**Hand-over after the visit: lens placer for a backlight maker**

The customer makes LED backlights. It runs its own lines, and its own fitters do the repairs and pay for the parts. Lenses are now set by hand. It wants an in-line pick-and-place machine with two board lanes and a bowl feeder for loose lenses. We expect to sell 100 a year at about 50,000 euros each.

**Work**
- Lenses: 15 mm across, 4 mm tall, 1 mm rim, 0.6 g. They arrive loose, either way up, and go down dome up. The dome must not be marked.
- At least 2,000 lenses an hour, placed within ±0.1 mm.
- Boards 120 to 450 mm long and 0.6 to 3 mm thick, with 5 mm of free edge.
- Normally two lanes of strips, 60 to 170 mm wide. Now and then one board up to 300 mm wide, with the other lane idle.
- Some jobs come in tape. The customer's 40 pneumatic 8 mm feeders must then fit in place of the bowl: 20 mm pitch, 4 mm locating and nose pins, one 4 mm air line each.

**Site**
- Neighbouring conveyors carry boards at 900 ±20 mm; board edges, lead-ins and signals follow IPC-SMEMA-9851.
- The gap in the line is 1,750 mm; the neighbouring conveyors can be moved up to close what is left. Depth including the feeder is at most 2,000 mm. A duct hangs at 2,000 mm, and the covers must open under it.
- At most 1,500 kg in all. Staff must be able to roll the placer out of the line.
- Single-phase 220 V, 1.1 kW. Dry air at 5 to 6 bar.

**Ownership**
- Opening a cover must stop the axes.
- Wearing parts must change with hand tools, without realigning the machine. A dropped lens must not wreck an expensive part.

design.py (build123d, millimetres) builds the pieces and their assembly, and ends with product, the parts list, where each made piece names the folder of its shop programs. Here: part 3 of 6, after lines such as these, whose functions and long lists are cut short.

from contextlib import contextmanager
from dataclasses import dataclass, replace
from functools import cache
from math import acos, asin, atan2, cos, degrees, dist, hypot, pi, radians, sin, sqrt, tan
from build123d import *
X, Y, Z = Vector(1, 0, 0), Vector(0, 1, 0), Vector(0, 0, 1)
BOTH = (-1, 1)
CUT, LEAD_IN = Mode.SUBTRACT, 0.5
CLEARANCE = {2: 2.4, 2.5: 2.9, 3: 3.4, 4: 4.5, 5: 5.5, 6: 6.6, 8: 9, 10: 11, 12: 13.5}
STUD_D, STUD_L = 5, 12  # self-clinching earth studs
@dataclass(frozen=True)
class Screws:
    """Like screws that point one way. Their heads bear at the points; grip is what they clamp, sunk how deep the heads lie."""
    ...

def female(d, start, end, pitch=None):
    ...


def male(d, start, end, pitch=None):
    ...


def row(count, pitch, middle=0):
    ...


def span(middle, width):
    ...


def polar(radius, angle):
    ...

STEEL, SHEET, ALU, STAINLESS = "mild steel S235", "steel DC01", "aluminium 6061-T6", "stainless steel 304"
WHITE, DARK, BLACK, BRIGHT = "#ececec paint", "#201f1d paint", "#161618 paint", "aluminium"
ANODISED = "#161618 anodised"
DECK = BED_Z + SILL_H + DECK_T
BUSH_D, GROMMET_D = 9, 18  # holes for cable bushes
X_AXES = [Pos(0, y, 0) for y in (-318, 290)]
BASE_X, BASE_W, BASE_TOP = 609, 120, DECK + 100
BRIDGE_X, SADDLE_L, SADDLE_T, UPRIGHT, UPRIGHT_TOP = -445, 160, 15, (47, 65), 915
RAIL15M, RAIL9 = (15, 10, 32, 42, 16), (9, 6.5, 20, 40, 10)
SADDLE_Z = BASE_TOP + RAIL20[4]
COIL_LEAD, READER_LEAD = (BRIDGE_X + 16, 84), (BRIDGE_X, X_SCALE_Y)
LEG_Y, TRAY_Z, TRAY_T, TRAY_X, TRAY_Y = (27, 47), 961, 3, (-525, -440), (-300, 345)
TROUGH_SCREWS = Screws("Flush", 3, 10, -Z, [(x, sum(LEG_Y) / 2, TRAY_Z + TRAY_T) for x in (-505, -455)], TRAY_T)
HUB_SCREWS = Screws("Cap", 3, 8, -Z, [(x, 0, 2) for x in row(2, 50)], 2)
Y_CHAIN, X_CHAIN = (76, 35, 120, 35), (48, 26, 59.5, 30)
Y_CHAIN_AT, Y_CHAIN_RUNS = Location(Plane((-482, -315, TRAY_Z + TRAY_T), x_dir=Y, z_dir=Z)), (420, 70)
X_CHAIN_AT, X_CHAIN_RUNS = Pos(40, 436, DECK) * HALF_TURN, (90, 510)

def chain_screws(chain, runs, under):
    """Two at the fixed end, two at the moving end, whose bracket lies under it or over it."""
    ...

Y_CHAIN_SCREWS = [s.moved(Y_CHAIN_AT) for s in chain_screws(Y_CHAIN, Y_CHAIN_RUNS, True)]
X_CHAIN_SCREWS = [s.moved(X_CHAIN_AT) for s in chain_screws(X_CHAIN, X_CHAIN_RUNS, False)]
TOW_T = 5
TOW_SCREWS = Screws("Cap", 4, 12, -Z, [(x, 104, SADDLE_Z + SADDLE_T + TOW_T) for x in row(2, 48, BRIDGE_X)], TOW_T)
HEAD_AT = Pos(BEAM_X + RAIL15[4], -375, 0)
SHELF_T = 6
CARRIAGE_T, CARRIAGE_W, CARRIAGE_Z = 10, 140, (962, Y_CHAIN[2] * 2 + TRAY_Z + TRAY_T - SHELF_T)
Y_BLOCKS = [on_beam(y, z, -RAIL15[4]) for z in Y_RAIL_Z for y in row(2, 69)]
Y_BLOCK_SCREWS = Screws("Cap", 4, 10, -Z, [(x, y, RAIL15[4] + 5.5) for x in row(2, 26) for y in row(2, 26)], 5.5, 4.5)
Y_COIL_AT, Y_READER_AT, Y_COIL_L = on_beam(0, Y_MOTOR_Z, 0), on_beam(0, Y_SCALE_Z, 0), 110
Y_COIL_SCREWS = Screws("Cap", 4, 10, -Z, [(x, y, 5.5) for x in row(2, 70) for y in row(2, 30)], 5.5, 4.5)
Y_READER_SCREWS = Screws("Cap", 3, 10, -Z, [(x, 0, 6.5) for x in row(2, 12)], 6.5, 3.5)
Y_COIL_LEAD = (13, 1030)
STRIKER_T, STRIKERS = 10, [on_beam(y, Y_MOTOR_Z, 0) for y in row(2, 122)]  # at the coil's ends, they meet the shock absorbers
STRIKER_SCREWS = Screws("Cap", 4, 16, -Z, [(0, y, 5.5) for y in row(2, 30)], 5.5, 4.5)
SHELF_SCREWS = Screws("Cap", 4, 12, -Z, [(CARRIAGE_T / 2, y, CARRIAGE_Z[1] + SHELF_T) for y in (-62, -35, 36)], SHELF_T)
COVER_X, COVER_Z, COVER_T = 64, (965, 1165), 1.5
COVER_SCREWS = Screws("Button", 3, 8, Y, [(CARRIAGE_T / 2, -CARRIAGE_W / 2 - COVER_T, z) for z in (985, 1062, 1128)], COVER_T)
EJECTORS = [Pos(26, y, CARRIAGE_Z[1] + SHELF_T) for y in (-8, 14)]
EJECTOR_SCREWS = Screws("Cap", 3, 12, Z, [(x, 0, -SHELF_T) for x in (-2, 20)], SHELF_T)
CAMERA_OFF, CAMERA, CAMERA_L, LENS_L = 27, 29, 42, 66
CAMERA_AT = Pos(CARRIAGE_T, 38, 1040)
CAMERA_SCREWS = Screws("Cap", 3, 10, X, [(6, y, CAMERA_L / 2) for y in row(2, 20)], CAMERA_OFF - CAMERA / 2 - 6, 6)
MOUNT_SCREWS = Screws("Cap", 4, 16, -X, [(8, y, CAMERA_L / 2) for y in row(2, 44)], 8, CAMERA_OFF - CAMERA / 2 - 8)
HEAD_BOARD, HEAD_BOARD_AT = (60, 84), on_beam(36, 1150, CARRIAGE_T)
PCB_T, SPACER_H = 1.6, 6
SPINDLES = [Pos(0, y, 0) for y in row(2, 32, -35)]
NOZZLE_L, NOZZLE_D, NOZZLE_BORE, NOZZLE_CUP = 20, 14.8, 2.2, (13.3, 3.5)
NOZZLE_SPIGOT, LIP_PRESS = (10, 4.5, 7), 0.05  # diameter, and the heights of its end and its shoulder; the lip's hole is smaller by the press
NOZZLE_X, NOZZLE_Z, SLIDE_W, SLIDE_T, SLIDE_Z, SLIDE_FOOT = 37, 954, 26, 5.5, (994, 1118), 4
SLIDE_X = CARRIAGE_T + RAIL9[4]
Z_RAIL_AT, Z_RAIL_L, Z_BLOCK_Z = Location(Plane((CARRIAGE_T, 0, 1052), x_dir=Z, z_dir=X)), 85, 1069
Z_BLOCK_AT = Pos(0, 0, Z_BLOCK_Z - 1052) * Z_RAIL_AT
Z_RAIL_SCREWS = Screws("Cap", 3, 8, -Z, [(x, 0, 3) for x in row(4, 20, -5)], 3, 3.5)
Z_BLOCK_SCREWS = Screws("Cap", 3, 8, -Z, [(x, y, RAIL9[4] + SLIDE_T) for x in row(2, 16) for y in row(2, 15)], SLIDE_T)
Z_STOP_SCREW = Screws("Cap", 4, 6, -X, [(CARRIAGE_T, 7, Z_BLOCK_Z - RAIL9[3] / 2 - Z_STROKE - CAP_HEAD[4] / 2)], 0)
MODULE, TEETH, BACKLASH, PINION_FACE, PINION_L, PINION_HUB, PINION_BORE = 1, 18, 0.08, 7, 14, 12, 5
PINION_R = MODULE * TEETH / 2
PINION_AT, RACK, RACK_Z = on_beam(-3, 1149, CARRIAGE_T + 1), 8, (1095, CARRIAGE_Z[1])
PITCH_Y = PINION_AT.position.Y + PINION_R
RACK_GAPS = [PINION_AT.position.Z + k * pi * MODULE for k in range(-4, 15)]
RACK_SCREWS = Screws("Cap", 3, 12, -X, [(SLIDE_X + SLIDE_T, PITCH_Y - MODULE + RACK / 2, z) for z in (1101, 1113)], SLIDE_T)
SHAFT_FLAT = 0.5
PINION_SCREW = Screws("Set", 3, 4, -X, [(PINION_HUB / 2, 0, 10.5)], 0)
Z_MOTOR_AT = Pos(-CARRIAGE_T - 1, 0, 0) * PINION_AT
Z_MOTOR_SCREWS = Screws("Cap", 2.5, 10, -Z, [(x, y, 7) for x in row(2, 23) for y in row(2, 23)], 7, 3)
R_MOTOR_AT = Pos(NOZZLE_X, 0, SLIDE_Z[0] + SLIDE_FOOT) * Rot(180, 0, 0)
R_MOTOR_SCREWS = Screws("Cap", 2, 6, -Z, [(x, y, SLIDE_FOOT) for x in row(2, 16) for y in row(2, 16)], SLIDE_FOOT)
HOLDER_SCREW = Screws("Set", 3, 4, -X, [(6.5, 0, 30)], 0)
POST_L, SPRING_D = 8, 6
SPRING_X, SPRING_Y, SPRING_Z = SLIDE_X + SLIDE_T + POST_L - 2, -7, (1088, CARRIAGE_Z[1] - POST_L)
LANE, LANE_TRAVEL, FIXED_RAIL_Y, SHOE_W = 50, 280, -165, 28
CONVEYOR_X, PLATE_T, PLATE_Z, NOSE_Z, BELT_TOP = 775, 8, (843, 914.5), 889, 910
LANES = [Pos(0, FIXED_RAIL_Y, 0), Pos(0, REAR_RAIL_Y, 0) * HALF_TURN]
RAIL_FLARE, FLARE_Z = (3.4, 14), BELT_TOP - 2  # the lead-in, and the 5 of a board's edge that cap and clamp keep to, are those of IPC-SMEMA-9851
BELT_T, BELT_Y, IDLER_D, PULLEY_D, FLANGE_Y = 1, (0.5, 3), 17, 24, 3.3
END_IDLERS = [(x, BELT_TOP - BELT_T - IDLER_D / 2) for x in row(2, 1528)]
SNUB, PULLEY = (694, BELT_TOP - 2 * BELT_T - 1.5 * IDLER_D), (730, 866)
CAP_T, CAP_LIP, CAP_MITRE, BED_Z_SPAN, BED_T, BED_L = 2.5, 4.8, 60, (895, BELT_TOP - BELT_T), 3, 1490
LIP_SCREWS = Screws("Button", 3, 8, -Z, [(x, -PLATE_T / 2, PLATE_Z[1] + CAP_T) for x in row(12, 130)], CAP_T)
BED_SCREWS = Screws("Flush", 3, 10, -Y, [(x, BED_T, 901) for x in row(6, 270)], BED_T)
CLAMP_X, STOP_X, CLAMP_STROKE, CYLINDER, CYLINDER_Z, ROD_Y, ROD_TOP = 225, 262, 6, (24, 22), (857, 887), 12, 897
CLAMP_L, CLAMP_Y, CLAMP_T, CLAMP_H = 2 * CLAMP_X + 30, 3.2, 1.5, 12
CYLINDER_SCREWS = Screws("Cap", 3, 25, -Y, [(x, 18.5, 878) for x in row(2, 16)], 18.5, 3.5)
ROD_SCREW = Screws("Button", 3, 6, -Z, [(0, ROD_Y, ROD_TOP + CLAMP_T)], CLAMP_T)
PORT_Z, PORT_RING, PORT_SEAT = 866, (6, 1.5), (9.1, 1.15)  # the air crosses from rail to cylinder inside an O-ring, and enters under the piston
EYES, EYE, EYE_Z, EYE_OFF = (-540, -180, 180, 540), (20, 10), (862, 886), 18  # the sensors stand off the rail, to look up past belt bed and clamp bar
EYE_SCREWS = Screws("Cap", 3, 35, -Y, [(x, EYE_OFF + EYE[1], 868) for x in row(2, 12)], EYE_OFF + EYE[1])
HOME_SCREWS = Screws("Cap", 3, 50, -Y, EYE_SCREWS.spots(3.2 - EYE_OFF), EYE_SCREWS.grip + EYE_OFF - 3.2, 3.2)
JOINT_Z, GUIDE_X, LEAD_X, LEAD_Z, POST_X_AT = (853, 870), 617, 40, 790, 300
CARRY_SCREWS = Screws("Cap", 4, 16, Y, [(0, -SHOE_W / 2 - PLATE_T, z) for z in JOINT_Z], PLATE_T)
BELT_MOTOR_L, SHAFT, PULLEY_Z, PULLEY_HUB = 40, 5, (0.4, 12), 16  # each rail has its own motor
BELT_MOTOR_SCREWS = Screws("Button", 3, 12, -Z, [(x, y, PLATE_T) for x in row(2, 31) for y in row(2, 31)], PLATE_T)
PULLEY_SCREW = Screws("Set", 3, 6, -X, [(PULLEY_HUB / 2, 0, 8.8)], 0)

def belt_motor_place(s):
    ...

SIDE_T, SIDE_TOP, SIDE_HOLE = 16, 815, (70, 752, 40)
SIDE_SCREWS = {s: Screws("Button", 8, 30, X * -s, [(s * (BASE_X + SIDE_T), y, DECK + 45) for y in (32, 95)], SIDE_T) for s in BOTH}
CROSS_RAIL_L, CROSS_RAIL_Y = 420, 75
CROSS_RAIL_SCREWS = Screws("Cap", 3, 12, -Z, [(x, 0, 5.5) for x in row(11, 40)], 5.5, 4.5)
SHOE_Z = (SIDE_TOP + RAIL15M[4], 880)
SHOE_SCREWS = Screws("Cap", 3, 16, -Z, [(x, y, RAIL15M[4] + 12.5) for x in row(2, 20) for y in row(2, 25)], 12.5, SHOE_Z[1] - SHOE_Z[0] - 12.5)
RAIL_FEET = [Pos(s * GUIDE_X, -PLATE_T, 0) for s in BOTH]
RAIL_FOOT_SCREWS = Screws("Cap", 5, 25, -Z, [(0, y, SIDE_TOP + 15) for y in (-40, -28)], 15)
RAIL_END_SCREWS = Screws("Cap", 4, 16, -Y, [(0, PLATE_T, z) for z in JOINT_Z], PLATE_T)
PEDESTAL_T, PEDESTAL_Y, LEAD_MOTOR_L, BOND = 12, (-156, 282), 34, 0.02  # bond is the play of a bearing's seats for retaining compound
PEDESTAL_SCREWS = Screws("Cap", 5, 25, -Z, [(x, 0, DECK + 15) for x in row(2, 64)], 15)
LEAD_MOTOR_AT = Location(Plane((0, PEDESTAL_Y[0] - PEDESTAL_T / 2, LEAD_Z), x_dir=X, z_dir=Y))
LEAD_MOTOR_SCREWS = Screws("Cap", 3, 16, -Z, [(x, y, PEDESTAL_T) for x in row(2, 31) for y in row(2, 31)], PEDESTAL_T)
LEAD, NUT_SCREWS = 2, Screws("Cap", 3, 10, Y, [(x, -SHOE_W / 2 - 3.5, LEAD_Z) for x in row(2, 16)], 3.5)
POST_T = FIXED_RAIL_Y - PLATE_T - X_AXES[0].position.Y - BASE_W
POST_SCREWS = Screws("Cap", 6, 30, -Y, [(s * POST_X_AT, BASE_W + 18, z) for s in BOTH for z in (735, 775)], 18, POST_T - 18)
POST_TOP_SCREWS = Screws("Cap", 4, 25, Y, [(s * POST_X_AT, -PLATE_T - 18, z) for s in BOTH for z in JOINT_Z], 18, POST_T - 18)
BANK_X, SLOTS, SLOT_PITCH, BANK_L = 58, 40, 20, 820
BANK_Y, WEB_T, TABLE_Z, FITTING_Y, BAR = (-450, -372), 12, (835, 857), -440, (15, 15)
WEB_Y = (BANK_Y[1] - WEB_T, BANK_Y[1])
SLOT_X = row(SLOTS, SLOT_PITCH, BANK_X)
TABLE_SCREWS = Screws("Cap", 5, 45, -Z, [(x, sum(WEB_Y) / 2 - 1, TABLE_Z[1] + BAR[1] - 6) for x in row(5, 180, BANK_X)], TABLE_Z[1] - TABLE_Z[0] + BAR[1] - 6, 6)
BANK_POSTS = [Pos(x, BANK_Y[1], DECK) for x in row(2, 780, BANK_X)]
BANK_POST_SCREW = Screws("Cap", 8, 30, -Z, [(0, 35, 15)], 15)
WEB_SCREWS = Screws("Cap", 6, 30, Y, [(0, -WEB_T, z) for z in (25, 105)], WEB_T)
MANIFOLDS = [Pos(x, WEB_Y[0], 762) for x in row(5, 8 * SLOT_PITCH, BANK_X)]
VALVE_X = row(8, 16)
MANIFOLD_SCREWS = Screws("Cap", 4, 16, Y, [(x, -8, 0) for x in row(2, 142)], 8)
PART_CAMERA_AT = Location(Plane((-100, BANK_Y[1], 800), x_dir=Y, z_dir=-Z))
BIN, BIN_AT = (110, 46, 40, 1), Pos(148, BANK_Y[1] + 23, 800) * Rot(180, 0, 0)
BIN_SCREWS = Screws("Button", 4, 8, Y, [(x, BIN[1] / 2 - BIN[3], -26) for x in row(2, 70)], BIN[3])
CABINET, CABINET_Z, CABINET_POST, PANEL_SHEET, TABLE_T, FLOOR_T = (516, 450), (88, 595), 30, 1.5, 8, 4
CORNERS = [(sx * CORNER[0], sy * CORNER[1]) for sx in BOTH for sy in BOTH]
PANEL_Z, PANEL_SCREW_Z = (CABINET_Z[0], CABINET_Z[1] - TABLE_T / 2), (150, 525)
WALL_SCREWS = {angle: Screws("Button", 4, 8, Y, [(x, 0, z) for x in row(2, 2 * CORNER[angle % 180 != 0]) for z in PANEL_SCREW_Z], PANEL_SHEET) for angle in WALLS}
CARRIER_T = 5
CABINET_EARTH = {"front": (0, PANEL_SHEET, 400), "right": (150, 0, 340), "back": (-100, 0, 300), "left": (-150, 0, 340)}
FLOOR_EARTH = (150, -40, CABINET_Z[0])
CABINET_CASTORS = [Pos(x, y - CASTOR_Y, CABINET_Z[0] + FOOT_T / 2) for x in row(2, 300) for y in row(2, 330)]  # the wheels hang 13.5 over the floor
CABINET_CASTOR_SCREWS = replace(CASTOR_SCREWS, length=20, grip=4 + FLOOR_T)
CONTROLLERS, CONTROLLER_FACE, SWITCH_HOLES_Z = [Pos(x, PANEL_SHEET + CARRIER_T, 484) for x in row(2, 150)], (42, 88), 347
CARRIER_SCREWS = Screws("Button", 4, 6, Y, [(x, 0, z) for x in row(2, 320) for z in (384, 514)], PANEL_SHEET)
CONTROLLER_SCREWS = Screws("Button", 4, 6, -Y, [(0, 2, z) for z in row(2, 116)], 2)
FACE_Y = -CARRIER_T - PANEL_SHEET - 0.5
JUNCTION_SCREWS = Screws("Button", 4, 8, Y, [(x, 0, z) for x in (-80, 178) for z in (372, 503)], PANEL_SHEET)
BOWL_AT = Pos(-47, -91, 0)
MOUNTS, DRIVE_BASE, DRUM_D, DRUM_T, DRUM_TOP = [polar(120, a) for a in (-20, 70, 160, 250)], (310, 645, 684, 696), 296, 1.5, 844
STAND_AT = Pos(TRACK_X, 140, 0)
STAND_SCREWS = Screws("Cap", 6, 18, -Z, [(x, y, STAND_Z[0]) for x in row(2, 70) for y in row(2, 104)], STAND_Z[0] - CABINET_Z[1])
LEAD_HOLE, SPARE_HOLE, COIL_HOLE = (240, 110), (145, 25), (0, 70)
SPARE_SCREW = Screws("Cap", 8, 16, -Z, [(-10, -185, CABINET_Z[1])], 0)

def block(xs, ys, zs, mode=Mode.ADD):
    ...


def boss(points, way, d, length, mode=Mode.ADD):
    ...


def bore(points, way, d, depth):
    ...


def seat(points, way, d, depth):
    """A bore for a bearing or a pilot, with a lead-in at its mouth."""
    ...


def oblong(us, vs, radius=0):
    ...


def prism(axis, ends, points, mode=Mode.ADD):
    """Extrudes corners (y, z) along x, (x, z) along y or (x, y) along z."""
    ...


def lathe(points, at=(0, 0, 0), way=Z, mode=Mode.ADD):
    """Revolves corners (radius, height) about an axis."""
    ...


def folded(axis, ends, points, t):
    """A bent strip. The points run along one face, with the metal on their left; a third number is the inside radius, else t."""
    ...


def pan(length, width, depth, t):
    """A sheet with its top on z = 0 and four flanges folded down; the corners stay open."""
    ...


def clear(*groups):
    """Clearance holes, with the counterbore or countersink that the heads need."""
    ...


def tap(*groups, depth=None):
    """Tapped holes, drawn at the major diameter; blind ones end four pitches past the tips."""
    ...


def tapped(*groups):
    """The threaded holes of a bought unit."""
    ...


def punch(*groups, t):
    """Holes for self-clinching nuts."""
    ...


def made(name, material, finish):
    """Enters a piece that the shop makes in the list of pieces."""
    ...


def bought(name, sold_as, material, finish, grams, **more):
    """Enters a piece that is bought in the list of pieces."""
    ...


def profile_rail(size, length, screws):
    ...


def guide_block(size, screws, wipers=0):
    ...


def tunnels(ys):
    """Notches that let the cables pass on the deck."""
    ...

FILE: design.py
@bought("Sensor hub", "junction box for two sensors, 24 V", ALU, BRIGHT, 70)
def make_sensor_hub():
    with BuildPart() as part:
        prism("z", (0, 2), oblong(span(0, 58), span(0, 40), 3))
        prism("z", (2, 16), oblong(span(0, 40), span(0, 40), 2))
        clear(HUB_SCREWS)
    return part.part


@bought("Cable gland", "cable gland M16, nickel-plated brass", "brass C360", "chrome", 25, threads=[male(16, (0, 0, 0), (0, 0, -7), 1.5)])
def make_cable_gland():
    with BuildPart() as part:
        lathe([(0, -7), (8, -7), (8, 0), (12, 0), (12, 4), (8, 4), (8, 6), (11, 6), (11, 16, 3), (0, 16)])
        bore([(0, 0, -7)], Z, 10, 23)
    return part.part


@made("Chain trough", "aluminium 5052-H32", ANODISED)
def make_chain_trough():
    with BuildPart() as part:
        folded("y", TRAY_Y, [(TRAY_X[0], TRAY_Z + 30), (TRAY_X[0], TRAY_Z), (TRAY_X[1], TRAY_Z)], TRAY_T)
        clear(TROUGH_SCREWS.moved(*X_AXES))
        punch(Y_CHAIN_SCREWS[0], t=TRAY_T)
    return part.part


@made("Tow plate", STEEL, BLACK)
def make_tow_plate():
    own, z = X_AXES[1].inverse(), SADDLE_Z + SADDLE_T
    with BuildPart() as part:
        prism("z", (z, z + TOW_T), oblong(span(BRIDGE_X, 62), (96, 170), 4))
        clear(TOW_SCREWS)
        bore([(*READER_LEAD, z)], Z, BUSH_D, TOW_T)
        tap(X_CHAIN_SCREWS[1].moved(own), depth=TOW_T)
    return part.part


def cable_chain(chain, runs, under):
    """Frames on two flexible side bands, from the fixed end along -x, round the bend and back to the moving end."""
    width, height, radius, pitch = chain
    bend = round(pi * radius / pitch)
    pins = [(x, height / 2) for x in row(round(runs[0] / pitch) + 1, -runs[0] / round(runs[0] / pitch), runs[0] / 2)]
    pins += [(-radius * sin(pi * k / bend), height / 2 + radius * (1 - cos(pi * k / bend))) for k in range(1, bend)]
    pins += [(x, height / 2 + 2 * radius) for x in row(round(runs[1] / pitch) + 1, runs[1] / round(runs[1] / pitch), runs[1] / 2)]
    links = [(Pos((a[0] + b[0]) / 2, 0, (a[1] + b[1]) / 2) * Rot(0, -degrees(atan2(b[1] - a[1], b[0] - a[0])), 0), dist(a, b)) for a, b in zip(pins, pins[1:])]
    ends = chain_screws(chain, runs, under)
    with BuildPart() as part:
        for place, length in links:
            with Locations(place):
                Box(length - 7, width, height)
                Box(length - 7, width - 8, height - 6, mode=CUT)
        for y in row(2, width - 5):
            with BuildSketch(Plane.XZ.offset(-y), mode=Mode.PRIVATE) as band:
                for grow, mode in ((height / 2 - 4, Mode.ADD), (4 - height / 2, CUT)):
                    with Locations((max(runs) / 2, height / 2 + radius)):
                        SlotCenterToCenter(max(runs), 2 * (radius + grow), mode=mode)
                for run, z in zip(runs, (0, height / 2 + radius)):
                    with Locations((run - 4, z)):
                        Rectangle(2 * max(runs), height / 2 + radius, align=Align.MIN, mode=CUT)
            extrude(band.sketch, 1.4, both=True)
        for s in ends:
            bore(s.spots(), -s.way, 9, height)
        clear(*ends)
    return part.part


@bought("Y chain", "cable chain 29 x 68, R120", "TPU", "black plastic", 650)
def make_y_chain():
    return cable_chain(Y_CHAIN, Y_CHAIN_RUNS, True)


@bought("X chain", "cable chain 20 x 40, R60", "TPU", "black plastic", 370)
def make_x_chain():
    return cable_chain(X_CHAIN, X_CHAIN_RUNS, False)


# ---- Head


def board_screws(size):
    return Screws("Button", 3, 6, -Z, [(x, y, SPACER_H + PCB_T) for x in row(2, size[0] - 10) for y in row(2, size[1] - 10)], PCB_T)


def spacer_threads(size, place, depth):
    bore([(place * Pos(p.X, p.Y, 0)).position for p in board_screws(size).spots()], (place * Pos(-Z)).position - place.position, 3, depth)


def bare_board(size):
    with BuildPart() as part:
        prism("z", (0, PCB_T), oblong(span(0, size[0]), span(0, size[1]), 2))
        bore([(p.X, p.Y, 0) for p in board_screws(size).spots()], Z, 3.2, PCB_T)
    return part.part


@made("Head board", "FR4", "green plastic")
def make_head_board():
    return bare_board(HEAD_BOARD)


@bought("Board spacer", "brass spacer M3 x 6, male and female", "brass C360", "brass", 1, threads=[male(3, (0, 0, 0), (0, 0, -3)), female(3, (0, 0, SPACER_H), (0, 0, 1))])
def make_board_spacer():
    with BuildPart() as part:
        lathe([(0, -3), (1.5, -3), (1.5, 0), (2.75, 0), (2.75, SPACER_H), (1.5, SPACER_H), (1.5, 1), (0, 1)])
    return part.part


@made("Carriage", ALU, ANODISED)
def make_carriage():
    with BuildPart() as part:
        block((0, CARRIAGE_T), span(0, CARRIAGE_W), CARRIAGE_Z)
        clear(Y_BLOCK_SCREWS.moved(*Y_BLOCKS), Y_COIL_SCREWS.moved(Y_COIL_AT), Y_READER_SCREWS.moved(Y_READER_AT), STRIKER_SCREWS.moved(*STRIKERS), Z_MOTOR_SCREWS.moved(*[p * Z_MOTOR_AT for p in SPINDLES]))
        seat([(p * Z_MOTOR_AT).position for p in SPINDLES], X, 22, CARRIAGE_T)
        tap(Z_RAIL_SCREWS.moved(*[p * Z_RAIL_AT for p in SPINDLES]), Z_STOP_SCREW.moved(*SPINDLES), MOUNT_SCREWS.moved(CAMERA_AT), depth=CARRIAGE_T)
        bore([(0, *Y_COIL_LEAD)], X, 9, CARRIAGE_T)
        tap(SHELF_SCREWS, COVER_SCREWS)
        spacer_threads(HEAD_BOARD, HEAD_BOARD_AT, CARRIAGE_T)
    return part.part


@made("Striker", ALU, ANODISED)
def make_striker():
    with BuildPart() as part:
        block(span(0, STRIKER_T), span(0, 50), (-16, 0))
        tap(STRIKER_SCREWS, depth=16)
    return part.part


@made("Head shelf", ALU, ANODISED)
def make_head_shelf():
    own, z, y = HEAD_AT.inverse(), CARRIAGE_Z[1], CARRIAGE_W / 2
    far = (own * Y_CHAIN_AT).position.X - Y_CHAIN[0] / 2
    with BuildPart() as part:
        prism("z", (z, z + SHELF_T), [(-12, -y, 4), (54, -y, 4), (54, 28, 4), (14, 28, 4), (14, 135, 10), (far, 135, 4), (far, 100, 4), (-60, 100, 20), (-12, 40, 20)])
        clear(SHELF_SCREWS, EJECTOR_SCREWS.moved(*EJECTORS))
        tap(Y_CHAIN_SCREWS[1].moved(own), depth=SHELF_T)
        bore([(SPRING_X, p.position.Y + SPRING_Y, z) for p in SPINDLES], Z, 3, SHELF_T)
    return part.part


@made("Head cover", "aluminium 5052-H32", ANODISED)
def make_head_cover():
    y = -CARRIAGE_W / 2 - COVER_T
    with BuildPart() as part:
        folded("z", COVER_Z, [(0, y), (COVER_X, y, 3), (COVER_X, 2, 3), (COVER_X - 14, 2)], COVER_T)
        clear(COVER_SCREWS)
    return part.part


@bought("Ejector", "vacuum ejector with 24 V 1 W valve, filter and PNP vacuum switch, 4 mm ports", "PBT-GF30", "#44464a plastic", 80, threads=EJECTOR_SCREWS.threads())
def make_ejector():
    with BuildPart() as part:
        prism("y", span(0, 15), [(-14, 0), (28, 0), (28, 26), (12, 26), (12, 44, 2), (-14, 44, 2)])
        boss([(20, 0, 26)], Z, 9, 9)
        boss([(-14, 0, 18)], -X, 9, 8)
        tapped(EJECTOR_SCREWS)
    return part.part


@made("Camera mount", ALU, ANODISED)
def make_camera_mount():
    with BuildPart() as part:
        block((0, CAMERA_OFF - CAMERA / 2), span(0, 56), span(CAMERA_L / 2, 30))
        clear(CAMERA_SCREWS, MOUNT_SCREWS)
    return part.part


# The cameras have a C-mount, 25.4 x 32 threads an inch
C_MOUNT = 25.4, (CAMERA_OFF, 0, 0), (CAMERA_OFF, 0, 4), 0.794


def camera():
    with BuildPart() as part:
        prism("z", (0, CAMERA_L), oblong(span(CAMERA_OFF, CAMERA), span(0, CAMERA), 1.5))
        bore([C_MOUNT[1]], Z, C_MOUNT[0], 6)
        tapped(CAMERA_SCREWS)
    return part.part


@bought("Mark camera", "camera 0.4 megapixel, USB 5 V, C-mount", ALU, "#3c6c9c paint", 70, threads=[*CAMERA_SCREWS.threads(), female(*C_MOUNT)])
def make_mark_camera():
    return camera()


@bought("Part camera", "camera 1.3 megapixel, USB 5 V, C-mount", ALU, "#3c6c9c paint", 70, threads=[*CAMERA_SCREWS.threads(), female(*C_MOUNT)])
def make_part_camera():
    return camera()


@bought("Camera lens", "C-mount lens 12 mm, focusing to 50 mm, with M27 filter thread", ALU, BLACK, 75, threads=[male(*C_MOUNT), female(27, (CAMERA_OFF, 0, -LENS_L), (CAMERA_OFF, 0, 4 - LENS_L), 0.5)])
def make_camera_lens():
    with BuildPart() as part:
        lathe([(0, 4), (12.7, 4), (12.7, 0), (14, 0), (14, -14), (15.5, -14), (15.5, -26), (14, -26), (14, -44), (15.5, -44), (15.5, -LENS_L), (13.5, -LENS_L), (13.5, 5 - LENS_L), (0, 5 - LENS_L)], (CAMERA_OFF, 0, 0))
    return part.part


@bought("Ring light", "LED ring light 50 mm, 24 V 2 W, M27 thread", ALU, "#f2f2f2 plastic", 35, threads=[male(27, (CAMERA_OFF, 0, -LENS_L), (CAMERA_OFF, 0, 4 - LENS_L), 0.5)])
def make_ring_light():
    with BuildPart() as part:
        lathe([(11, 4), (13.5, 4), (13.5, 0), (25, 0), (25, -11), (22, -11), (11, -3)], (CAMERA_OFF, 0, -LENS_L))
    return part.part


# ---- Spindles

Z_GUIDE = "linear guide MGN9H, rail 85"
Z_MOTOR = "closed-loop stepper motor NEMA 11, 0.12 N m, 24 V 1 A"
R_MOTOR = "hollow-shaft stepper motor NEMA 8, 0.03 N m, 24 V 0.6 A, with sealed rotary air fitting"


def stepper(size, length, pilot, shaft, screws):
    """A stepper's case behind its mounting face."""
    with BuildPart() as part:
        with BuildSketch():
            Rectangle(size, size)
            chamfer(vertices(), size / 14)
        extrude(amount=-length)
        r = (pilot - 0.05) / 2
        lathe([(0, 0), (r, 0), (r, 2 - LEAD_IN), (r - LEAD_IN, 2), (0, 2)])
        bore([(0, 0, 2)], -Z, shaft + 0.06, length)
        tapped(screws)
    return part.part


def motor_shaft(d, inside, outside):
    """A shaft with a flat for its set screw."""
    with BuildPart() as part:
        lathe([(0, -inside), (d / 2, -inside), (d / 2, outside - LEAD_IN), (d / 2 - LEAD_IN, outside), (0, outside)])
        block((d / 2 - SHAFT_FLAT, d), span(0, d), (3, outside), CUT)
    return part.part


@bought("Z rail", Z_GUIDE, "stainless steel 420", "steel", 32)
def make_z_rail():
    return profile_rail(RAIL9, Z_RAIL_L, Z_RAIL_SCREWS)


@bought("Z block", Z_GUIDE, "stainless steel 420", "steel", 26, threads=Z_BLOCK_SCREWS.threads())
def make_z_block():
    return guide_block(RAIL9, Z_BLOCK_SCREWS)


@bought("Z motor", Z_MOTOR, STEEL, "blackened steel", 190, threads=Z_MOTOR_SCREWS.threads())
def make_z_motor():
    return stepper(28, 58, 22, 5, Z_MOTOR_SCREWS)


@bought("Z motor shaft", Z_MOTOR, STEEL, "steel", 12)
def make_z_motor_shaft():
    return motor_shaft(5, 55.9, CARRIAGE_T + 1 + PINION_L)


@made("Pinion", "brass C360", "brass")
def make_pinion():
    base, root, tip = PINION_R * cos(radians(20)), PINION_R - 1.25 * MODULE, PINION_R + MODULE

    def half_tooth(r):
        involute = lambda a: tan(a) - a
        return degrees((pi * MODULE / 2 - BACKLASH) / (2 * PINION_R) + involute(radians(20)) - involute(acos(min(base / r, 1))))
    with BuildPart() as part:
        with BuildSketch():
            Circle(root)
            with BuildSketch(mode=Mode.PRIVATE) as tooth:
                with BuildLine():
                    for s in BOTH:
                        Line(polar(root - 0.5, s * half_tooth(base)), polar(base, s * half_tooth(base)))
                        ThreePointArc(*[polar(r, s * half_tooth(r)) for r in (base, PINION_R + 0.2, tip)])
                    Line(*[polar(root - 0.5, s * half_tooth(base)) for s in BOTH])
                    ThreePointArc(polar(tip, -half_tooth(tip)), (tip, 0), polar(tip, half_tooth(tip)))
                make_face()
            with PolarLocations(0, TEETH):
                add(tooth.sketch)
        extrude(amount=PINION_FACE)
        boss([(0, 0, 0)], Z, PINION_HUB, PINION_L)
        bore([(0, 0, 0)], Z, PINION_BORE, PINION_L)
        bore(PINION_SCREW.spots(), PINION_SCREW.way, 3, PINION_HUB / 2)
    return part.part


@made("Rack", "steel C45", "blackened steel")
def make_rack():
    tip, flank, gap = PITCH_Y - MODULE, tan(radians(20)), (pi * MODULE / 2 + BACKLASH) / 2
    teeth = [p for z in RACK_GAPS for p in ((tip, z - gap - MODULE * flank), (PITCH_Y + 1.25 * MODULE, z - gap + 1.25 * MODULE * flank), (PITCH_Y + 1.25 * MODULE, z + gap - 1.25 * MODULE * flank), (tip, z + gap + MODULE * flank))]
    with BuildPart() as part:
        prism("x", (SLIDE_X - RACK, SLIDE_X), [(tip + RACK, RACK_Z[0]), (tip, RACK_Z[0]), *teeth, (tip, RACK_Z[1]), (tip + RACK, RACK_Z[1])])
        tap(RACK_SCREWS, depth=RACK)
    return part.part


@made("Z slide", ALU, BRIGHT)
def make_z_slide():
    front, foot = SLIDE_X + SLIDE_T, SLIDE_Z[0] + SLIDE_FOOT
    with BuildPart() as part:
        prism("y", span(0, SLIDE_W), [(SLIDE_X, SLIDE_Z[0]), (NOZZLE_X + 12, SLIDE_Z[0]), (NOZZLE_X + 12, foot), (front, foot), (front, SLIDE_Z[1]), (SLIDE_X, SLIDE_Z[1])])
        clear(Z_BLOCK_SCREWS.moved(Z_BLOCK_AT), RACK_SCREWS, R_MOTOR_SCREWS.moved(R_MOTOR_AT))
        seat([(NOZZLE_X, 0, foot)], -Z, 15, SLIDE_FOOT)
        bore([(front, SPRING_Y, SPRING_Z[0])], -X, 3, SLIDE_T)
    return part.part


@bought("R motor", R_MOTOR, STEEL, "blackened steel", 69, threads=R_MOTOR_SCREWS.threads())
def make_r_motor():
    return stepper(20, 38, 15, 5, R_MOTOR_SCREWS)


@bought("R shaft", R_MOTOR, STAINLESS, "steel", 7)
def make_r_shaft():
    with BuildPart() as part:
        lathe([(1.25, -35.9), (2.5, -35.9), (2.5, 20), (1.25, 20)])
    return part.part


@bought("Rotary fitting", R_MOTOR, "brass C360", "chrome", 8)
def make_rotary_fitting():
    with BuildPart() as part:
        lathe([(1.25, -38), (6, -38), (6, -48), (4.5, -48), (4.5, -58), (2, -58), (2, -50), (1.25, -50)])
    return part.part


HOLDER = "sprung nozzle holder with ring magnet, for a 5 mm shaft, 2 mm cushion"


@bought("Nozzle magnet", HOLDER, "neodymium magnet", "chrome", 0.9)
def make_nozzle_magnet():
    with BuildPart() as part:
        lathe(oblong((2.51, 5), (12, 14)))
    return part.part

@bought("Nozzle holder", HOLDER, "brass C360", "brass", 11, threads=[female(3, HOLDER_SCREW.points[0], HOLDER_SCREW.spots(4)[0])])
def make_nozzle_holder():
    with BuildPart() as part:
        lathe([(2.51, 14), (5, 14), (5, 24), (6.5, 24), (6.5, 35), (2.5, 35), (2.5, 24), (1.25, 24), (1.25, 20.5), (2.51, 20.5)])
        bore(HOLDER_SCREW.spots(), HOLDER_SCREW.way, 3, 6.5)
    return part.part


@made("Nozzle", "stainless steel 420", "blackened steel")
def make_nozzle():
    d, foot, shoulder = NOZZLE_SPIGOT
    with BuildPart() as part:
        lathe([(0, foot), (d / 2, foot), (d / 2, shoulder), (NOZZLE_D / 2, shoulder), (NOZZLE_D / 2, 8), (5, 11), (5, 12), (2.48, 12), (2.48, NOZZLE_L - 0.5), (2, NOZZLE_L), (0, NOZZLE_L)])
        bore([(0, 0, 0)], Z, NOZZLE_BORE, NOZZLE_L)
    return part.part


@made("Nozzle lip", "acetal (POM)", "black plastic")
def make_nozzle_lip():  # its cup seals on the lens's rim, clear of the optical face
    (d, foot, shoulder), (cup, deep) = NOZZLE_SPIGOT, NOZZLE_CUP
    with BuildPart() as part:
        lathe([(NOZZLE_BORE / 2, deep), (cup / 2, deep), (cup / 2, 0), (NOZZLE_D / 2, 0), (NOZZLE_D / 2, shoulder), ((d - LIP_PRESS) / 2, shoulder), ((d - LIP_PRESS) / 2, foot), (NOZZLE_BORE / 2, foot)])
    return part.part


@bought("Spring post", "grooved spring post M3 x 8", STAINLESS, "steel", 1, threads=[male(3, (0, 0, 0), (0, 0, -4))])
def make_spring_post():
    with BuildPart() as part:
        lathe([(0, -4), (1.5, -4), (1.5, 0), (2.5, 0), (2.5, POST_L - 3), (1.2, POST_L - 3), (1.2, POST_L - 1), (2.5, POST_L - 1), (2.5, POST_L), (0, POST_L)])
    return part.part


@bought("Spring anchor", "spring post M3 x 8 with cross hole", STAINLESS, "steel", 1, threads=[male(3, (0, 0, 0), (0, 0, -4))])
def make_spring_anchor():
    with BuildPart() as part:
        lathe([(0, -4), (1.5, -4), (1.5, 0), (2.5, 0), (2.5, POST_L), (0, POST_L)])
        for s in BOTH:
            block(span(0, 5), (s * 0.75, s * 2.5), (POST_L - 4.5, POST_L), CUT)
        bore([(0, -1, POST_L - 2)], Y, 2, 2)
    return part.part


SPRING_L, SPRING_WIRE, SPRING_COILS, SPRING_FREE = SPRING_Z[1] - SPRING_Z[0] - 2.5, 0.6, 96, 68
SPRING_TENSION = 1.2  # wound into the close coils, on top of the 2.8 to 6.2 N of their stretch; the slide weighs 2.3


@made("Lift spring", "spring steel", "steel")
def make_lift_spring():
    with BuildPart() as part:
        lathe(oblong((SPRING_D / 2 - SPRING_WIRE, SPRING_D / 2), (0, SPRING_L)))
    return part.part


# ---- Conveyor

BELT_MOTOR = "stepper motor NEMA 17, 0.42 N m, 24 V 1.7 A"
LEAD_MOTOR = "stepper motor NEMA 17, 0.28 N m, 24 V 1.3 A, with lead screw Tr8 x 2 and nut"  # at 5 degrees of lead it locks itself
CROSS_GUIDE = "linear guide MGN15C, two blocks, rail 420"
IDLER, AIR_CYLINDER = "belt idler 17 x 3 with ball bearing and M4 stud", "free-mount air cylinder 10 x 6, spring return, 34 N at 5 bar"


def rail_plate():
    low, top = PLATE_Z
    prism("y", (-PLATE_T, 0), [(-CONVEYOR_X, top, 8), (-CONVEYOR_X, NOSE_Z, 12), (-670, NOSE_Z, 8), (-645, low, 8), (PULLEY[0] + 24, low, 4), (PULLEY[0] + 24, NOSE_Z, 5), (CONVEYOR_X, NOSE_Z, 12), (CONVEYOR_X, top, 8)])


def rail_flares():
    """The corners of the lead-ins at both ends. Both faces have them, since either may look into a lane."""
    wider, along = RAIL_FLARE
    return [[(s * (CONVEYOR_X - along), y), (s * CONVEYOR_X, y), (s * CONVEYOR_X, y + inward)] for s in BOTH for y, inward in ((0, -wider), (-PLATE_T, wider))]


@made("Conveyor rail", ALU, ANODISED)
def make_conveyor_rail():
    lugs = [s * x for s in BOTH for x in (CLAMP_X, STOP_X)]
    with BuildPart() as part:
        rail_plate()
        for corners in rail_flares():
            prism("z", (FLARE_Z, PLATE_Z[1]), corners, CUT)
        bore([(x, 0, z) for x, z in (*END_IDLERS, SNUB)], -Y, 4, PLATE_T)
        seat([(PULLEY[0], 0, PULLEY[1])], -Y, 22, PLATE_T)
        bore([(x, 0, PORT_Z) for x in lugs], -Y, 5, PLATE_T)
        bore([(s * x, 0, z) for s in BOTH for x in (GUIDE_X, LEAD_X) for z in JOINT_Z], -Y, CLEARANCE[4], PLATE_T)
        clear(BELT_MOTOR_SCREWS.moved(belt_motor_place(1)))
        tap(BED_SCREWS, POST_TOP_SCREWS, CYLINDER_SCREWS.moved(*[Pos(x, 0, 0) for x in lugs]), EYE_SCREWS.moved(*[Pos(x, 0, 0) for x in EYES]), depth=PLATE_T)
        tap(LIP_SCREWS)
    return part.part


@made("Guide cap", "phenolic laminate", "#4a2418 plastic")
def make_guide_cap():
    back = CONVEYOR_X - RAIL_FLARE[1]
    lip = back - (PLATE_T + CAP_LIP) * tan(radians(CAP_MITRE))
    with BuildPart() as part:
        prism("z", (PLATE_Z[1], PLATE_Z[1] + CAP_T), [(-back, -PLATE_T), (back, -PLATE_T), (lip, CAP_LIP), (-lip, CAP_LIP)])
        clear(LIP_SCREWS)
    return part.part


@made("Belt bed", ALU, BRIGHT)
def make_belt_bed():
    with BuildPart() as part:
        block(span(0, BED_L), (0, BED_T), BED_Z_SPAN)
        clear(BED_SCREWS)
    return part.part


def belt_run(grow):
    """The belt's face round its wheels, anticlockwise; it passes the snub idler on the other side."""
    wheels = [(Vector(*END_IDLERS[0]), IDLER_D / 2 + grow), (Vector(*SNUB), grow - BELT_T - IDLER_D / 2), (Vector(*PULLEY), PULLEY_D / 2 + grow), (Vector(*END_IDLERS[1]), IDLER_D / 2 + grow)]
    runs = []
    for (a, ra), (b, rb) in zip(wheels, wheels[1:] + wheels[:1]):
        way = (b - a).normalized().rotate(Axis.Z, degrees(-pi / 2 - atan2(rb - ra, sqrt((b - a).length ** 2 - (rb - ra) ** 2))))
        runs.append((a + way * ra, b + way * rb))
    with BuildSketch(Plane.XZ, mode=Mode.PRIVATE) as face:
        with BuildLine():
            for (start, end), (onward, _) in zip(runs, runs[1:] + runs[:1]):
                Line(start, end)
                TangentArc(end, onward, tangent=end - start)
        make_face()
    return face.sketch


@bought("Belt", "endless elastic antistatic flat belt 2.5 x 1, fitted with 5 % stretch", "rubber", "#5c2c1c rubber", 9)
def make_belt():
    with BuildPart() as part:
        extrude(belt_run(BELT_T), (BELT_Y[1] - BELT_Y[0]) / 2, both=True)
        extrude(belt_run(0), BELT_Y[1], both=True, mode=CUT)
    return part.part


@bought("Idler stud", IDLER, STEEL, "steel", 1.9, threads=[male(4, (0, 0, 0), (0, 0, -7))])
def make_idler_stud():
    with BuildPart() as part:
        lathe([(0, -7), (2, -7), (2, 0), (3.5, 0), (3.5, 0.4), (2.5, 0.4), (2.5, FLANGE_Y + 0.8), (3.5, FLANGE_Y + 0.8), (3.5, 5.5), (0, 5.5)])
    return part.part


@bought("Idler wheel", IDLER, STAINLESS, "steel", 6)
def make_idler_wheel():
    with BuildPart() as part:
        lathe([(2.53, 0.45), (IDLER_D / 2, 0.45), (IDLER_D / 2, FLANGE_Y), (IDLER_D / 2 + 0.8, FLANGE_Y), (IDLER_D / 2 + 0.8, FLANGE_Y + 0.75), (2.53, FLANGE_Y + 0.75)])
    return part.part


@made("Drive pulley", ALU, BRIGHT)
def make_drive_pulley():
    r, (low, high) = PULLEY_D / 2, PULLEY_Z
    with BuildPart() as part:
        lathe([(0, low), (r, low), (r, FLANGE_Y), (r + 1, FLANGE_Y), (r + 1, 5.5), (PULLEY_HUB / 2, 5.5), (PULLEY_HUB / 2, high), (0, high)])
        bore([(0, 0, 0)], Z, SHAFT, high)
        bore(PULLEY_SCREW.spots(), PULLEY_SCREW.way, 3, PULLEY_HUB / 2)
    return part.part


def ring(bore_d, outside, width):
    with BuildPart() as part:
        lathe(oblong((bore_d / 2, outside / 2), (0, width)))
    return part.part


@bought("Lead inner ring", "BEARING 608", "bearing steel 100Cr6", "steel", 4)
def make_lead_inner_ring():
    return ring(8, 12.48, 7)


@bought("Lead outer ring", "BEARING 608", "bearing steel 100Cr6", "steel", 8)
def make_lead_outer_ring():
    return ring(12.54, 22, 7)


@bought("Belt motor", BELT_MOTOR, STEEL, "#c4c4c4 paint", 280, threads=BELT_MOTOR_SCREWS.threads())
def make_belt_motor():
    return stepper(42, BELT_MOTOR_L, 22, SHAFT, BELT_MOTOR_SCREWS)


@bought("Belt motor shaft", BELT_MOTOR, STEEL, "steel", 7)
def make_belt_motor_shaft():
    return motor_shaft(SHAFT, BELT_MOTOR_L - 2.1, PLATE_T + PULLEY_Z[1])


@bought("Air cylinder", AIR_CYLINDER, ALU, BRIGHT, 30)
def make_air_cylinder():
    with BuildPart() as part:
        block(span(0, CYLINDER[0]), (0, CYLINDER[1]), CYLINDER_Z)
        bore([(0, ROD_Y, CYLINDER_Z[1])], -Z, 6.06, 6)
        bore([(0, ROD_Y, CYLINDER_Z[1] - 6)], -Z, 10.06, 5 + CLAMP_STROKE)
        bore([(0, ROD_Y, PORT_Z - 2)], Z, 6, 7)
        bore([(0, 0, PORT_Z)], Y, 2.5, ROD_Y)
        bore([(0, CYLINDER[1], CYLINDER_Z[1] - 6.6)], -Y, 1, CYLINDER[1] - ROD_Y)  # the vent of the spring's side
        bore([(0, 0, PORT_Z)], Y, *PORT_SEAT)
        clear(CYLINDER_SCREWS)
    return part.part


@bought("Port ring", "ORING 6x1.5", "rubber NBR", "black rubber", 0.05)
def make_port_ring():
    with BuildPart() as part:
        Torus(sum(PORT_RING) / 2, PORT_RING[1] / 2)
    return part.part


@bought("Piston rod", AIR_CYLINDER, STAINLESS, "steel", 7, threads=ROD_SCREW.threads())
def make_piston_rod():
    piston = CYLINDER_Z[1] - 6 - CLAMP_STROKE
    with BuildPart() as part:
        lathe([(0, piston - 5), (5, piston - 5), (5, piston), (3, piston), (3, ROD_TOP), (0, ROD_TOP)], (0, ROD_Y, 0))
        tapped(ROD_SCREW)
    return part.part


@bought("Air elbow", "push-in elbow M5 for 4 mm tube", "PBT-GF30", "white plastic", 4, threads=[male(5, (0, 0, 0), (0, 0, -5))])
def make_air_elbow():
    with BuildPart() as part:
        lathe([(0, -5), (2.5, -5), (2.5, 0), (5.5, 0), (5.5, 13, 2), (0, 13)])
        boss([(0, 0, 7.5)], X, 10, 18)
        bore([(0, 0, -5)], Z, 2.5, 14)
        bore([(0, 0, 7.5)], X, 2.5, 18)
        bore([(6, 0, 7.5)], X, 4, 12)
    return part.part


def angle_bar(length):
    prism("x", span(0, length), [(CLAMP_Y, ROD_TOP), (CLAMP_Y + CLAMP_H, ROD_TOP), (CLAMP_Y + CLAMP_H, ROD_TOP + CLAMP_T), (CLAMP_Y + CLAMP_T, ROD_TOP + CLAMP_T), (CLAMP_Y + CLAMP_T, ROD_TOP + CLAMP_H), (CLAMP_Y, ROD_TOP + CLAMP_H)])


@made("Clamp bar", "aluminium 6063-T6", BRIGHT)
def make_clamp_bar():
    with BuildPart() as part:
        angle_bar(CLAMP_L)
        clear(ROD_SCREW.moved(*[Pos(s * CLAMP_X, 0, 0) for s in BOTH]))
    return part.part


@made("Board stop", "aluminium 6063-T6", BRIGHT)
def make_board_stop():
    with BuildPart() as part:
        angle_bar(12)
        clear(ROD_SCREW)
    return part.part


@made("Sensor block", ALU, ANODISED)
def make_sensor_block():
    with BuildPart() as part:
        block(span(0, EYE[0]), (0, EYE_OFF), (EYE_Z[0], EYE_Z[0] + 12))
        clear(EYE_SCREWS)
    return part.part


@bought("Board sensor", "photoelectric sensor 24 V with background suppression, set to 30 mm", "PBT-GF30", "black plastic", 10)
def make_board_sensor():
    with BuildPart() as part:
        prism("y", (EYE_OFF, EYE_OFF + EYE[1]), oblong(span(0, EYE[0]), EYE_Z, 1.5))
        bore([(x, EYE_OFF + EYE[1] / 2, EYE_Z[1]) for x in row(2, 8)], -Z, 5, 0.5)
        clear(EYE_SCREWS)
    return part.part


@bought("Width sensor", "flat inductive sensor 20 x 24 x 10, 4 mm on all metals, 24 V, NC", "PBT-GF30", "black plastic", 12)
def make_width_sensor():  # it sees the facing rail at the narrowest width: home, and the limit
    with BuildPart() as part:
        prism("y", (2 * EYE_OFF, 2 * EYE_OFF + EYE[1]), oblong(span(0, EYE[0]), EYE_Z, 1.5))
        clear(HOME_SCREWS)
    return part.part


def side_blank(over=0):
    """The side plate's outline; over is what its two ground edges are cut larger."""
    front, rear = X_AXES[0].position.Y + 12, X_AXES[1].position.Y + BASE_W
    prism("x", (BASE_X, BASE_X + SIDE_T), [(front, DECK - over), (rear, DECK - over), (rear, 780), (rear - 60, SIDE_TOP + over), (front + 60, SIDE_TOP + over), (front, 780)])
    bore([(BASE_X, *SIDE_HOLE[:2])], X, SIDE_HOLE[2], SIDE_T)


@made("Side plate", STEEL, "#45443a paint")
def make_side_plate():
    with BuildPart() as part:
        side_blank()
        clear(SIDE_SCREWS[1].moved(*X_AXES))
        tap(CROSS_RAIL_SCREWS.moved(cross_place(1, CROSS_RAIL_Y)), RAIL_FOOT_SCREWS.moved(LANES[0] * RAIL_FEET[1]))
    return part.part


def cross_place(s, y):
    return Pos(s * GUIDE_X, y, SIDE_TOP) * Rot(0, 0, 90)


@bought("Cross rail", CROSS_GUIDE, "stainless steel 420", "steel", 445)
def make_cross_rail():
    return profile_rail(RAIL15M, CROSS_RAIL_L, CROSS_RAIL_SCREWS)


@bought("Cross block", CROSS_GUIDE, "stainless steel 420", "steel", 60, threads=SHOE_SCREWS.threads())
def make_cross_block():
    return guide_block(RAIL15M, SHOE_SCREWS)


@made("Rail shoe", ALU, ANODISED)
def make_rail_shoe():
    with BuildPart() as part:
        block(span(0, 36), span(0, SHOE_W), SHOE_Z)
        clear(SHOE_SCREWS.moved(Pos(-GUIDE_X, 0, 0) * cross_place(1, 0)))
        tap(CARRY_SCREWS, depth=SHOE_W)
    return part.part


@made("Nut hanger", ALU, ANODISED)
def make_nut_hanger():
    with BuildPart() as part:
        block(span(0, 28), span(0, SHOE_W), (LEAD_Z - 14, SHOE_Z[1]))
        seat([(0, -SHOE_W / 2, LEAD_Z)], Y, 10.3, SHOE_W)
        tap(CARRY_SCREWS, depth=SHOE_W)
        tap(NUT_SCREWS)
    return part.part


@made("Pedestal", ALU, ANODISED)
def make_pedestal():
    half = [(39, DECK), (39, DECK + 15), (21, DECK + 15, 6), (21, LEAD_Z + 21, 4)]
    with BuildPart() as part:
        prism("y", span(0, PEDESTAL_T), half + [(-x, *rest) for x, *rest in half[::-1]])
        bore([(0, -PEDESTAL_T / 2, LEAD_Z)], Y, 16, PEDESTAL_T)
        seat([(0, -PEDESTAL_T / 2, LEAD_Z)], Y, 22 + BOND, 7)
        clear(PEDESTAL_SCREWS, LEAD_MOTOR_SCREWS.moved(Pos(0, -PEDESTAL_Y[0], 0) * LEAD_MOTOR_AT))
    return part.part


@bought("Width motor", LEAD_MOTOR, STEEL, "blackened steel", 240, threads=LEAD_MOTOR_SCREWS.threads())
def make_width_motor():
    return stepper(42, LEAD_MOTOR_L, 22, 8, LEAD_MOTOR_SCREWS)


@bought("Width screw", LEAD_MOTOR, STAINLESS, "steel", 200)
def make_width_screw():
    inside, end = LEAD_MOTOR_L - 2.1, PEDESTAL_Y[1] - PEDESTAL_Y[0] + PEDESTAL_T - 1
    with BuildPart() as part:  # its end is turned down to be bonded in the bearing
        lathe([(0, -inside), (4, -inside), (4, end - 13), (4 - BOND / 2, end - 13), (4 - BOND / 2, end - LEAD_IN), (3.5, end), (0, end)])
    return part.part


@bought("Width nut", LEAD_MOTOR, "phosphor bronze", "brass", 14)
def make_width_nut():
    with BuildPart() as part:
        lathe([(4.03, 0), (10.9, 0), (10.9, 3.5), (5.1, 3.5), (5.1, 15), (4.03, 15)], (0, NUT_SCREWS.points[0][1], LEAD_Z), Y)
        clear(NUT_SCREWS)
    return part.part


@made("Rail post", ALU, BRIGHT)
def make_rail_post():
    own, y = Pos(-POST_X_AT, 0, 0), -PLATE_T - POST_T
    with BuildPart() as part:
        prism("y", (y, -PLATE_T), [(-30, DECK + 20), (30, DECK + 20), (30, 848), (18, 848, 7), (18, 884), (-18, 884), (-18, 848, 7), (-30, 848)])
        clear(POST_SCREWS.moved(own * Pos(0, y - BASE_W, 0)), POST_TOP_SCREWS.moved(own))
    return part.part


@made("Rail foot", ALU, ANODISED)
def make_rail_foot():
    with BuildPart() as part:
        prism("x", span(0, SIDE_T - 1), [(0, SIDE_TOP), (0, SHOE_Z[1]), (-14, SHOE_Z[1]), (-14, SIDE_TOP + 15, 7), (-47, SIDE_TOP + 15), (-47, SIDE_TOP)])
        clear(RAIL_FOOT_SCREWS)
        tap(RAIL_END_SCREWS, depth=14)
    return part.part


# ---- Feeder bank


@made("Feeder table", ALU, ANODISED)
def make_feeder_table():
    with BuildPart() as part:
        block(span(BANK_X, BANK_L), BANK_Y, TABLE_Z)
        bore([(x, FITTING_Y, TABLE_Z[0]) for x in SLOT_X], Z, 5, TABLE_Z[1] - TABLE_Z[0])
        bore([(x, BANK_Y[0] + 32, TABLE_Z[1]) for x in SLOT_X], -Z, 4.1, 10)  # for the feeders' locating pins
        clear(TABLE_SCREWS)
    return part.part


@made("Feeder bar", ALU, ANODISED)
def make_feeder_bar():
    with BuildPart() as part:
        block(span(BANK_X, BANK_L), (BANK_Y[1] - BAR[0], BANK_Y[1]), (TABLE_Z[1], TABLE_Z[1] + BAR[1]))
        bore([(x, BANK_Y[1], TABLE_Z[1] + 5) for x in SLOT_X], -Y, 4.1, BAR[0])  # for the feeders' nose pins
        clear(TABLE_SCREWS)
    return part.part


@made("Bank web", ALU, ANODISED)
def make_bank_web():
    with BuildPart() as part:
        block(span(BANK_X, BANK_L), WEB_Y, (DECK, TABLE_Z[0]))
        clear(WEB_SCREWS.moved(*BANK_POSTS))
        tap(MANIFOLD_SCREWS.moved(*MANIFOLDS), MOUNT_SCREWS.moved(PART_CAMERA_AT), BIN_SCREWS.moved(BIN_AT), depth=WEB_T)
        tap(TABLE_SCREWS)
        tunnels(WEB_Y)
    return part.part


@made("Bank post", ALU, ANODISED)
def make_bank_post():
    with BuildPart() as part:
        prism("x", span(0, 30), [(0, 0), (48, 0), (48, 15), (20, 15, 7), (20, 125), (0, 125)])
        clear(BANK_POST_SCREW)
        tap(WEB_SCREWS, depth=20)
    return part.part


@bought("Feeder fitting", "push-in fitting M5 for 4 mm tube", "brass C360", "#d8c88c paint", 5, threads=[male(5, (0, 0, 0), (0, 0, 5))])
def make_feeder_fitting():
    with BuildPart() as part:
        lathe([(1.25, 5), (2.5, 5), (2.5, 0), (4.5, 0), (4.5, -21), (2, -21), (2, -10), (1.25, -10)])
    return part.part


MANIFOLD = "manifold with bus node and eight 3/2 solenoid valves, 24 V 1 W each"


@bought("Valve manifold", MANIFOLD, ALU, BRIGHT, 190)
def make_valve_manifold():
    with BuildPart() as part:
        block(span(0, 152), (-8, 0), span(0, 12))
        block(span(0, 130), (-50, -8), span(0, 12))
        boss([(x, -42, 6) for x in VALVE_X], Z, 9, 18)
        clear(MANIFOLD_SCREWS)
    return part.part


@bought("Feeder valves", MANIFOLD, "PBT-GF30", "black plastic", 240)
def make_feeder_valves():
    with BuildPart() as part:
        block(span(0, 126), (-46, -10), (-10, -6))
        with Locations(*[(x, -28, -22) for x in VALVE_X]):
            Box(14, 36, 24)
    return part.part


@made("Reject bin", STAINLESS, BLACK)
def make_reject_bin():
    with BuildPart() as part:
        pan(*BIN)
        clear(BIN_SCREWS)
    return part.part


# ---- Feeder cabinet


@made("Cabinet post", STEEL, WHITE)
def make_cabinet_post():
    with BuildPart() as part:
        block(span(0, CABINET_POST), span(0, CABINET_POST), (CABINET_Z[0] + FLOOR_T, CABINET_Z[1] - TABLE_T))
        bore([(0, 0, CABINET_Z[0] + FLOOR_T)], Z, 12, 50)  # a foot screws in by 22, to let the unit down onto its castors
        for way in (X, Y):
            tap(replace(WALL_SCREWS[0], way=way, points=[way * -(CABINET_POST / 2 + PANEL_SHEET) + Z * z for z in PANEL_SCREW_Z]))
    return part.part


def cabinet_plate(zs):
    prism("z", zs, oblong(*[span(0, size - 2 * PANEL_SHEET) for size in CABINET], 2))


@made("Cabinet floor", STEEL, WHITE)
def make_cabinet_floor():
    with BuildPart() as part:
        cabinet_plate((CABINET_Z[0], CABINET_Z[0] + FLOOR_T))
        bore([(x, y, CABINET_Z[0]) for x, y in CORNERS], Z, CLEARANCE[12], FLOOR_T)
        clear(CABINET_CASTOR_SCREWS.moved(*CABINET_CASTORS))
        bore([FLOOR_EARTH], Z, STUD_D, FLOOR_T)
    return part.part


@made("Cabinet top", STEEL, "#5c5c58 paint")
def make_cabinet_top():
    with BuildPart() as part:
        cabinet_plate((CABINET_Z[1] - TABLE_T, CABINET_Z[1]))
        bore([(BOWL_AT * Pos(x, y, CABINET_Z[1])).position for x, y in MOUNTS], -Z, CLEARANCE[8], TABLE_T)
        bore([(*LEAD_HOLE, CABINET_Z[1]), (*SPARE_HOLE, CABINET_Z[1]), (BOWL_AT * Pos(*COIL_HOLE, CABINET_Z[1])).position], -Z, GROMMET_D, TABLE_T)
        tap(STAND_SCREWS.moved(STAND_AT), SPARE_SCREW, depth=TABLE_T)
    return part.part


def cabinet_wall(angle):
    width = CABINET[0] if angle % 180 == 0 else CABINET[1] - 2 * PANEL_SHEET - 1
    prism("y", (0, PANEL_SHEET), oblong(span(0, width), PANEL_Z, 2))
    clear(WALL_SCREWS[angle])


def controller_windows(ys):
    for place in CONTROLLERS:
        prism("y", ys, oblong(span(place.position.X, CONTROLLER_FACE[0] + 1), span(place.position.Z, CONTROLLER_FACE[1] + 1), 1), CUT)


@made("Cabinet front", SHEET, "#d6d6dc paint")
def make_cabinet_front():
    with BuildPart() as part:
        cabinet_wall(0)
        controller_windows((0, PANEL_SHEET))
        bore([(place.position.X, 0, SWITCH_HOLES_Z) for place in CONTROLLERS], Y, 15, PANEL_SHEET)
        clear(CARRIER_SCREWS)
    return part.part


@made("Cabinet right", SHEET, WHITE)
def make_cabinet_right():
    with BuildPart() as part:
        cabinet_wall(90)
        clear(JUNCTION_SCREWS)
        bore([CABINET_EARTH["right"]], Y, STUD_D, PANEL_SHEET)
    return part.part


@made("Cabinet left", SHEET, WHITE)
def make_cabinet_left():
    with BuildPart() as part:
        cabinet_wall(270)
        bore([CABINET_EARTH["left"]], Y, STUD_D, PANEL_SHEET)
    return part.part


@made("Cabinet back", SHEET, WHITE)
def make_cabinet_back():
    with BuildPart() as part:
        cabinet_wall(180)
        bore([(-150, 0, 180)], Y, 16, PANEL_SHEET)
        bore([CABINET_EARTH["back"]], Y, STUD_D, PANEL_SHEET)
    return part.part


@made("Controller plate", STEEL, BLACK)
def make_controller_plate():
    with BuildPart() as part:
        prism("y", (PANEL_SHEET, PANEL_SHEET + CARRIER_T), oblong(span(0, 350), (325, 560), 4))
        controller_windows((PANEL_SHEET, PANEL_SHEET + CARRIER_T))
        tap(CARRIER_SCREWS, CONTROLLER_SCREWS.moved(*CONTROLLERS), depth=CARRIER_T)
        bore([CABINET_EARTH["front"]], Y, STUD_D, CARRIER_T)
    return part.part


CONTROLLER = "variable-frequency feeder controller 220 V 1.5 A, 40 to 400 Hz, with fuse"


@bought("Feeder controller", CONTROLLER, ALU, "#6c6c70 paint", 560)
def make_feeder_controller():
    with BuildPart() as part:
        prism("y", (FACE_Y, 0), oblong(*[span(0, size) for size in CONTROLLER_FACE], 1))
        prism("y", (0, CONTROLLER_SCREWS.grip), oblong(span(0, 56), span(0, 130), 3))
        block(span(0, 56), (0, 105), span(0, 102))
        block(span(0, 36), (FACE_Y, FACE_Y + 1), (16, 35), CUT)
        boss([(x, FACE_Y, z) for x in row(3, 12) for z in (2, -12)], -Y, 7, 1)
        boss([(0, FACE_Y, -30)], -Y, 12, 3)
        clear(CONTROLLER_SCREWS)
    return part.part


@bought("Controller display", CONTROLLER, "acrylic", "#4c1418 plastic", 2)
def make_controller_display():
    with BuildPart() as part:
        block(span(0, 36), (FACE_Y, FACE_Y + 1), (16, 35))
    return part.part


@bought("Junction box", "terminal box 280 x 150 x 50, 250 V, with 3 A fuse, earth terminals and relay", STEEL, "#8c8c8c paint", 1100, threads=JUNCTION_SCREWS.threads())
def make_junction_box():
    x, _, z = sum(JUNCTION_SCREWS.spots(), Vector()) / 4
    with BuildPart() as part:
        prism("y", (PANEL_SHEET, 50), oblong(span(x, 280), span(z, 150), 4))
        tapped(JUNCTION_SCREWS)
    return part.part


@bought("Cabinet foot", "levelling foot M12 x 100 with 60 pad", STEEL, "#7c745c paint", 330, threads=[male(12, (0, 0, 24), (0, 0, 120))])
def make_cabinet_foot():
    with BuildPart() as part:
        lathe([(0, 0), (30, 0, 2), (30, 14, 4), (9, 20), (9, 24), (6, 24), (6, 120), (0, 120)])
    return part.part


# ---- Bowl drive

MOUNT = "rubber mount 40 x 40 with M8 studs and steel foot disc"


@bought("Mount rubber", MOUNT, "rubber NR", "black rubber", 90, threads=[male(8, (0, 0, DRIVE_BASE[1]), (0, 0, DRIVE_BASE[1] + 12))])
def make_mount_rubber():
    with BuildPart() as part:
        lathe([(0, CABINET_Z[1] + 12), (19, CABINET_Z[1] + 12), (21, DRIVE_BASE[1]), (4, DRIVE_BASE[1]), (4, DRIVE_BASE[1] + 12), (0, DRIVE_BASE[1] + 12)])
    return part.part


@bought("Mount disc", MOUNT, STEEL, "brass", 70, threads=[male(8, (0, 0, CABINET_Z[1]), (0, 0, CABINET_Z[1] - 18))])
def make_mount_disc():
    z = CABINET_Z[1]
    with BuildPart() as part:
        lathe([(0, z - 18), (4, z - 18), (4, z), (17, z), (17, z + 6), (13, z + 6), (13, z + 12), (0, z + 12)])
    return part.part
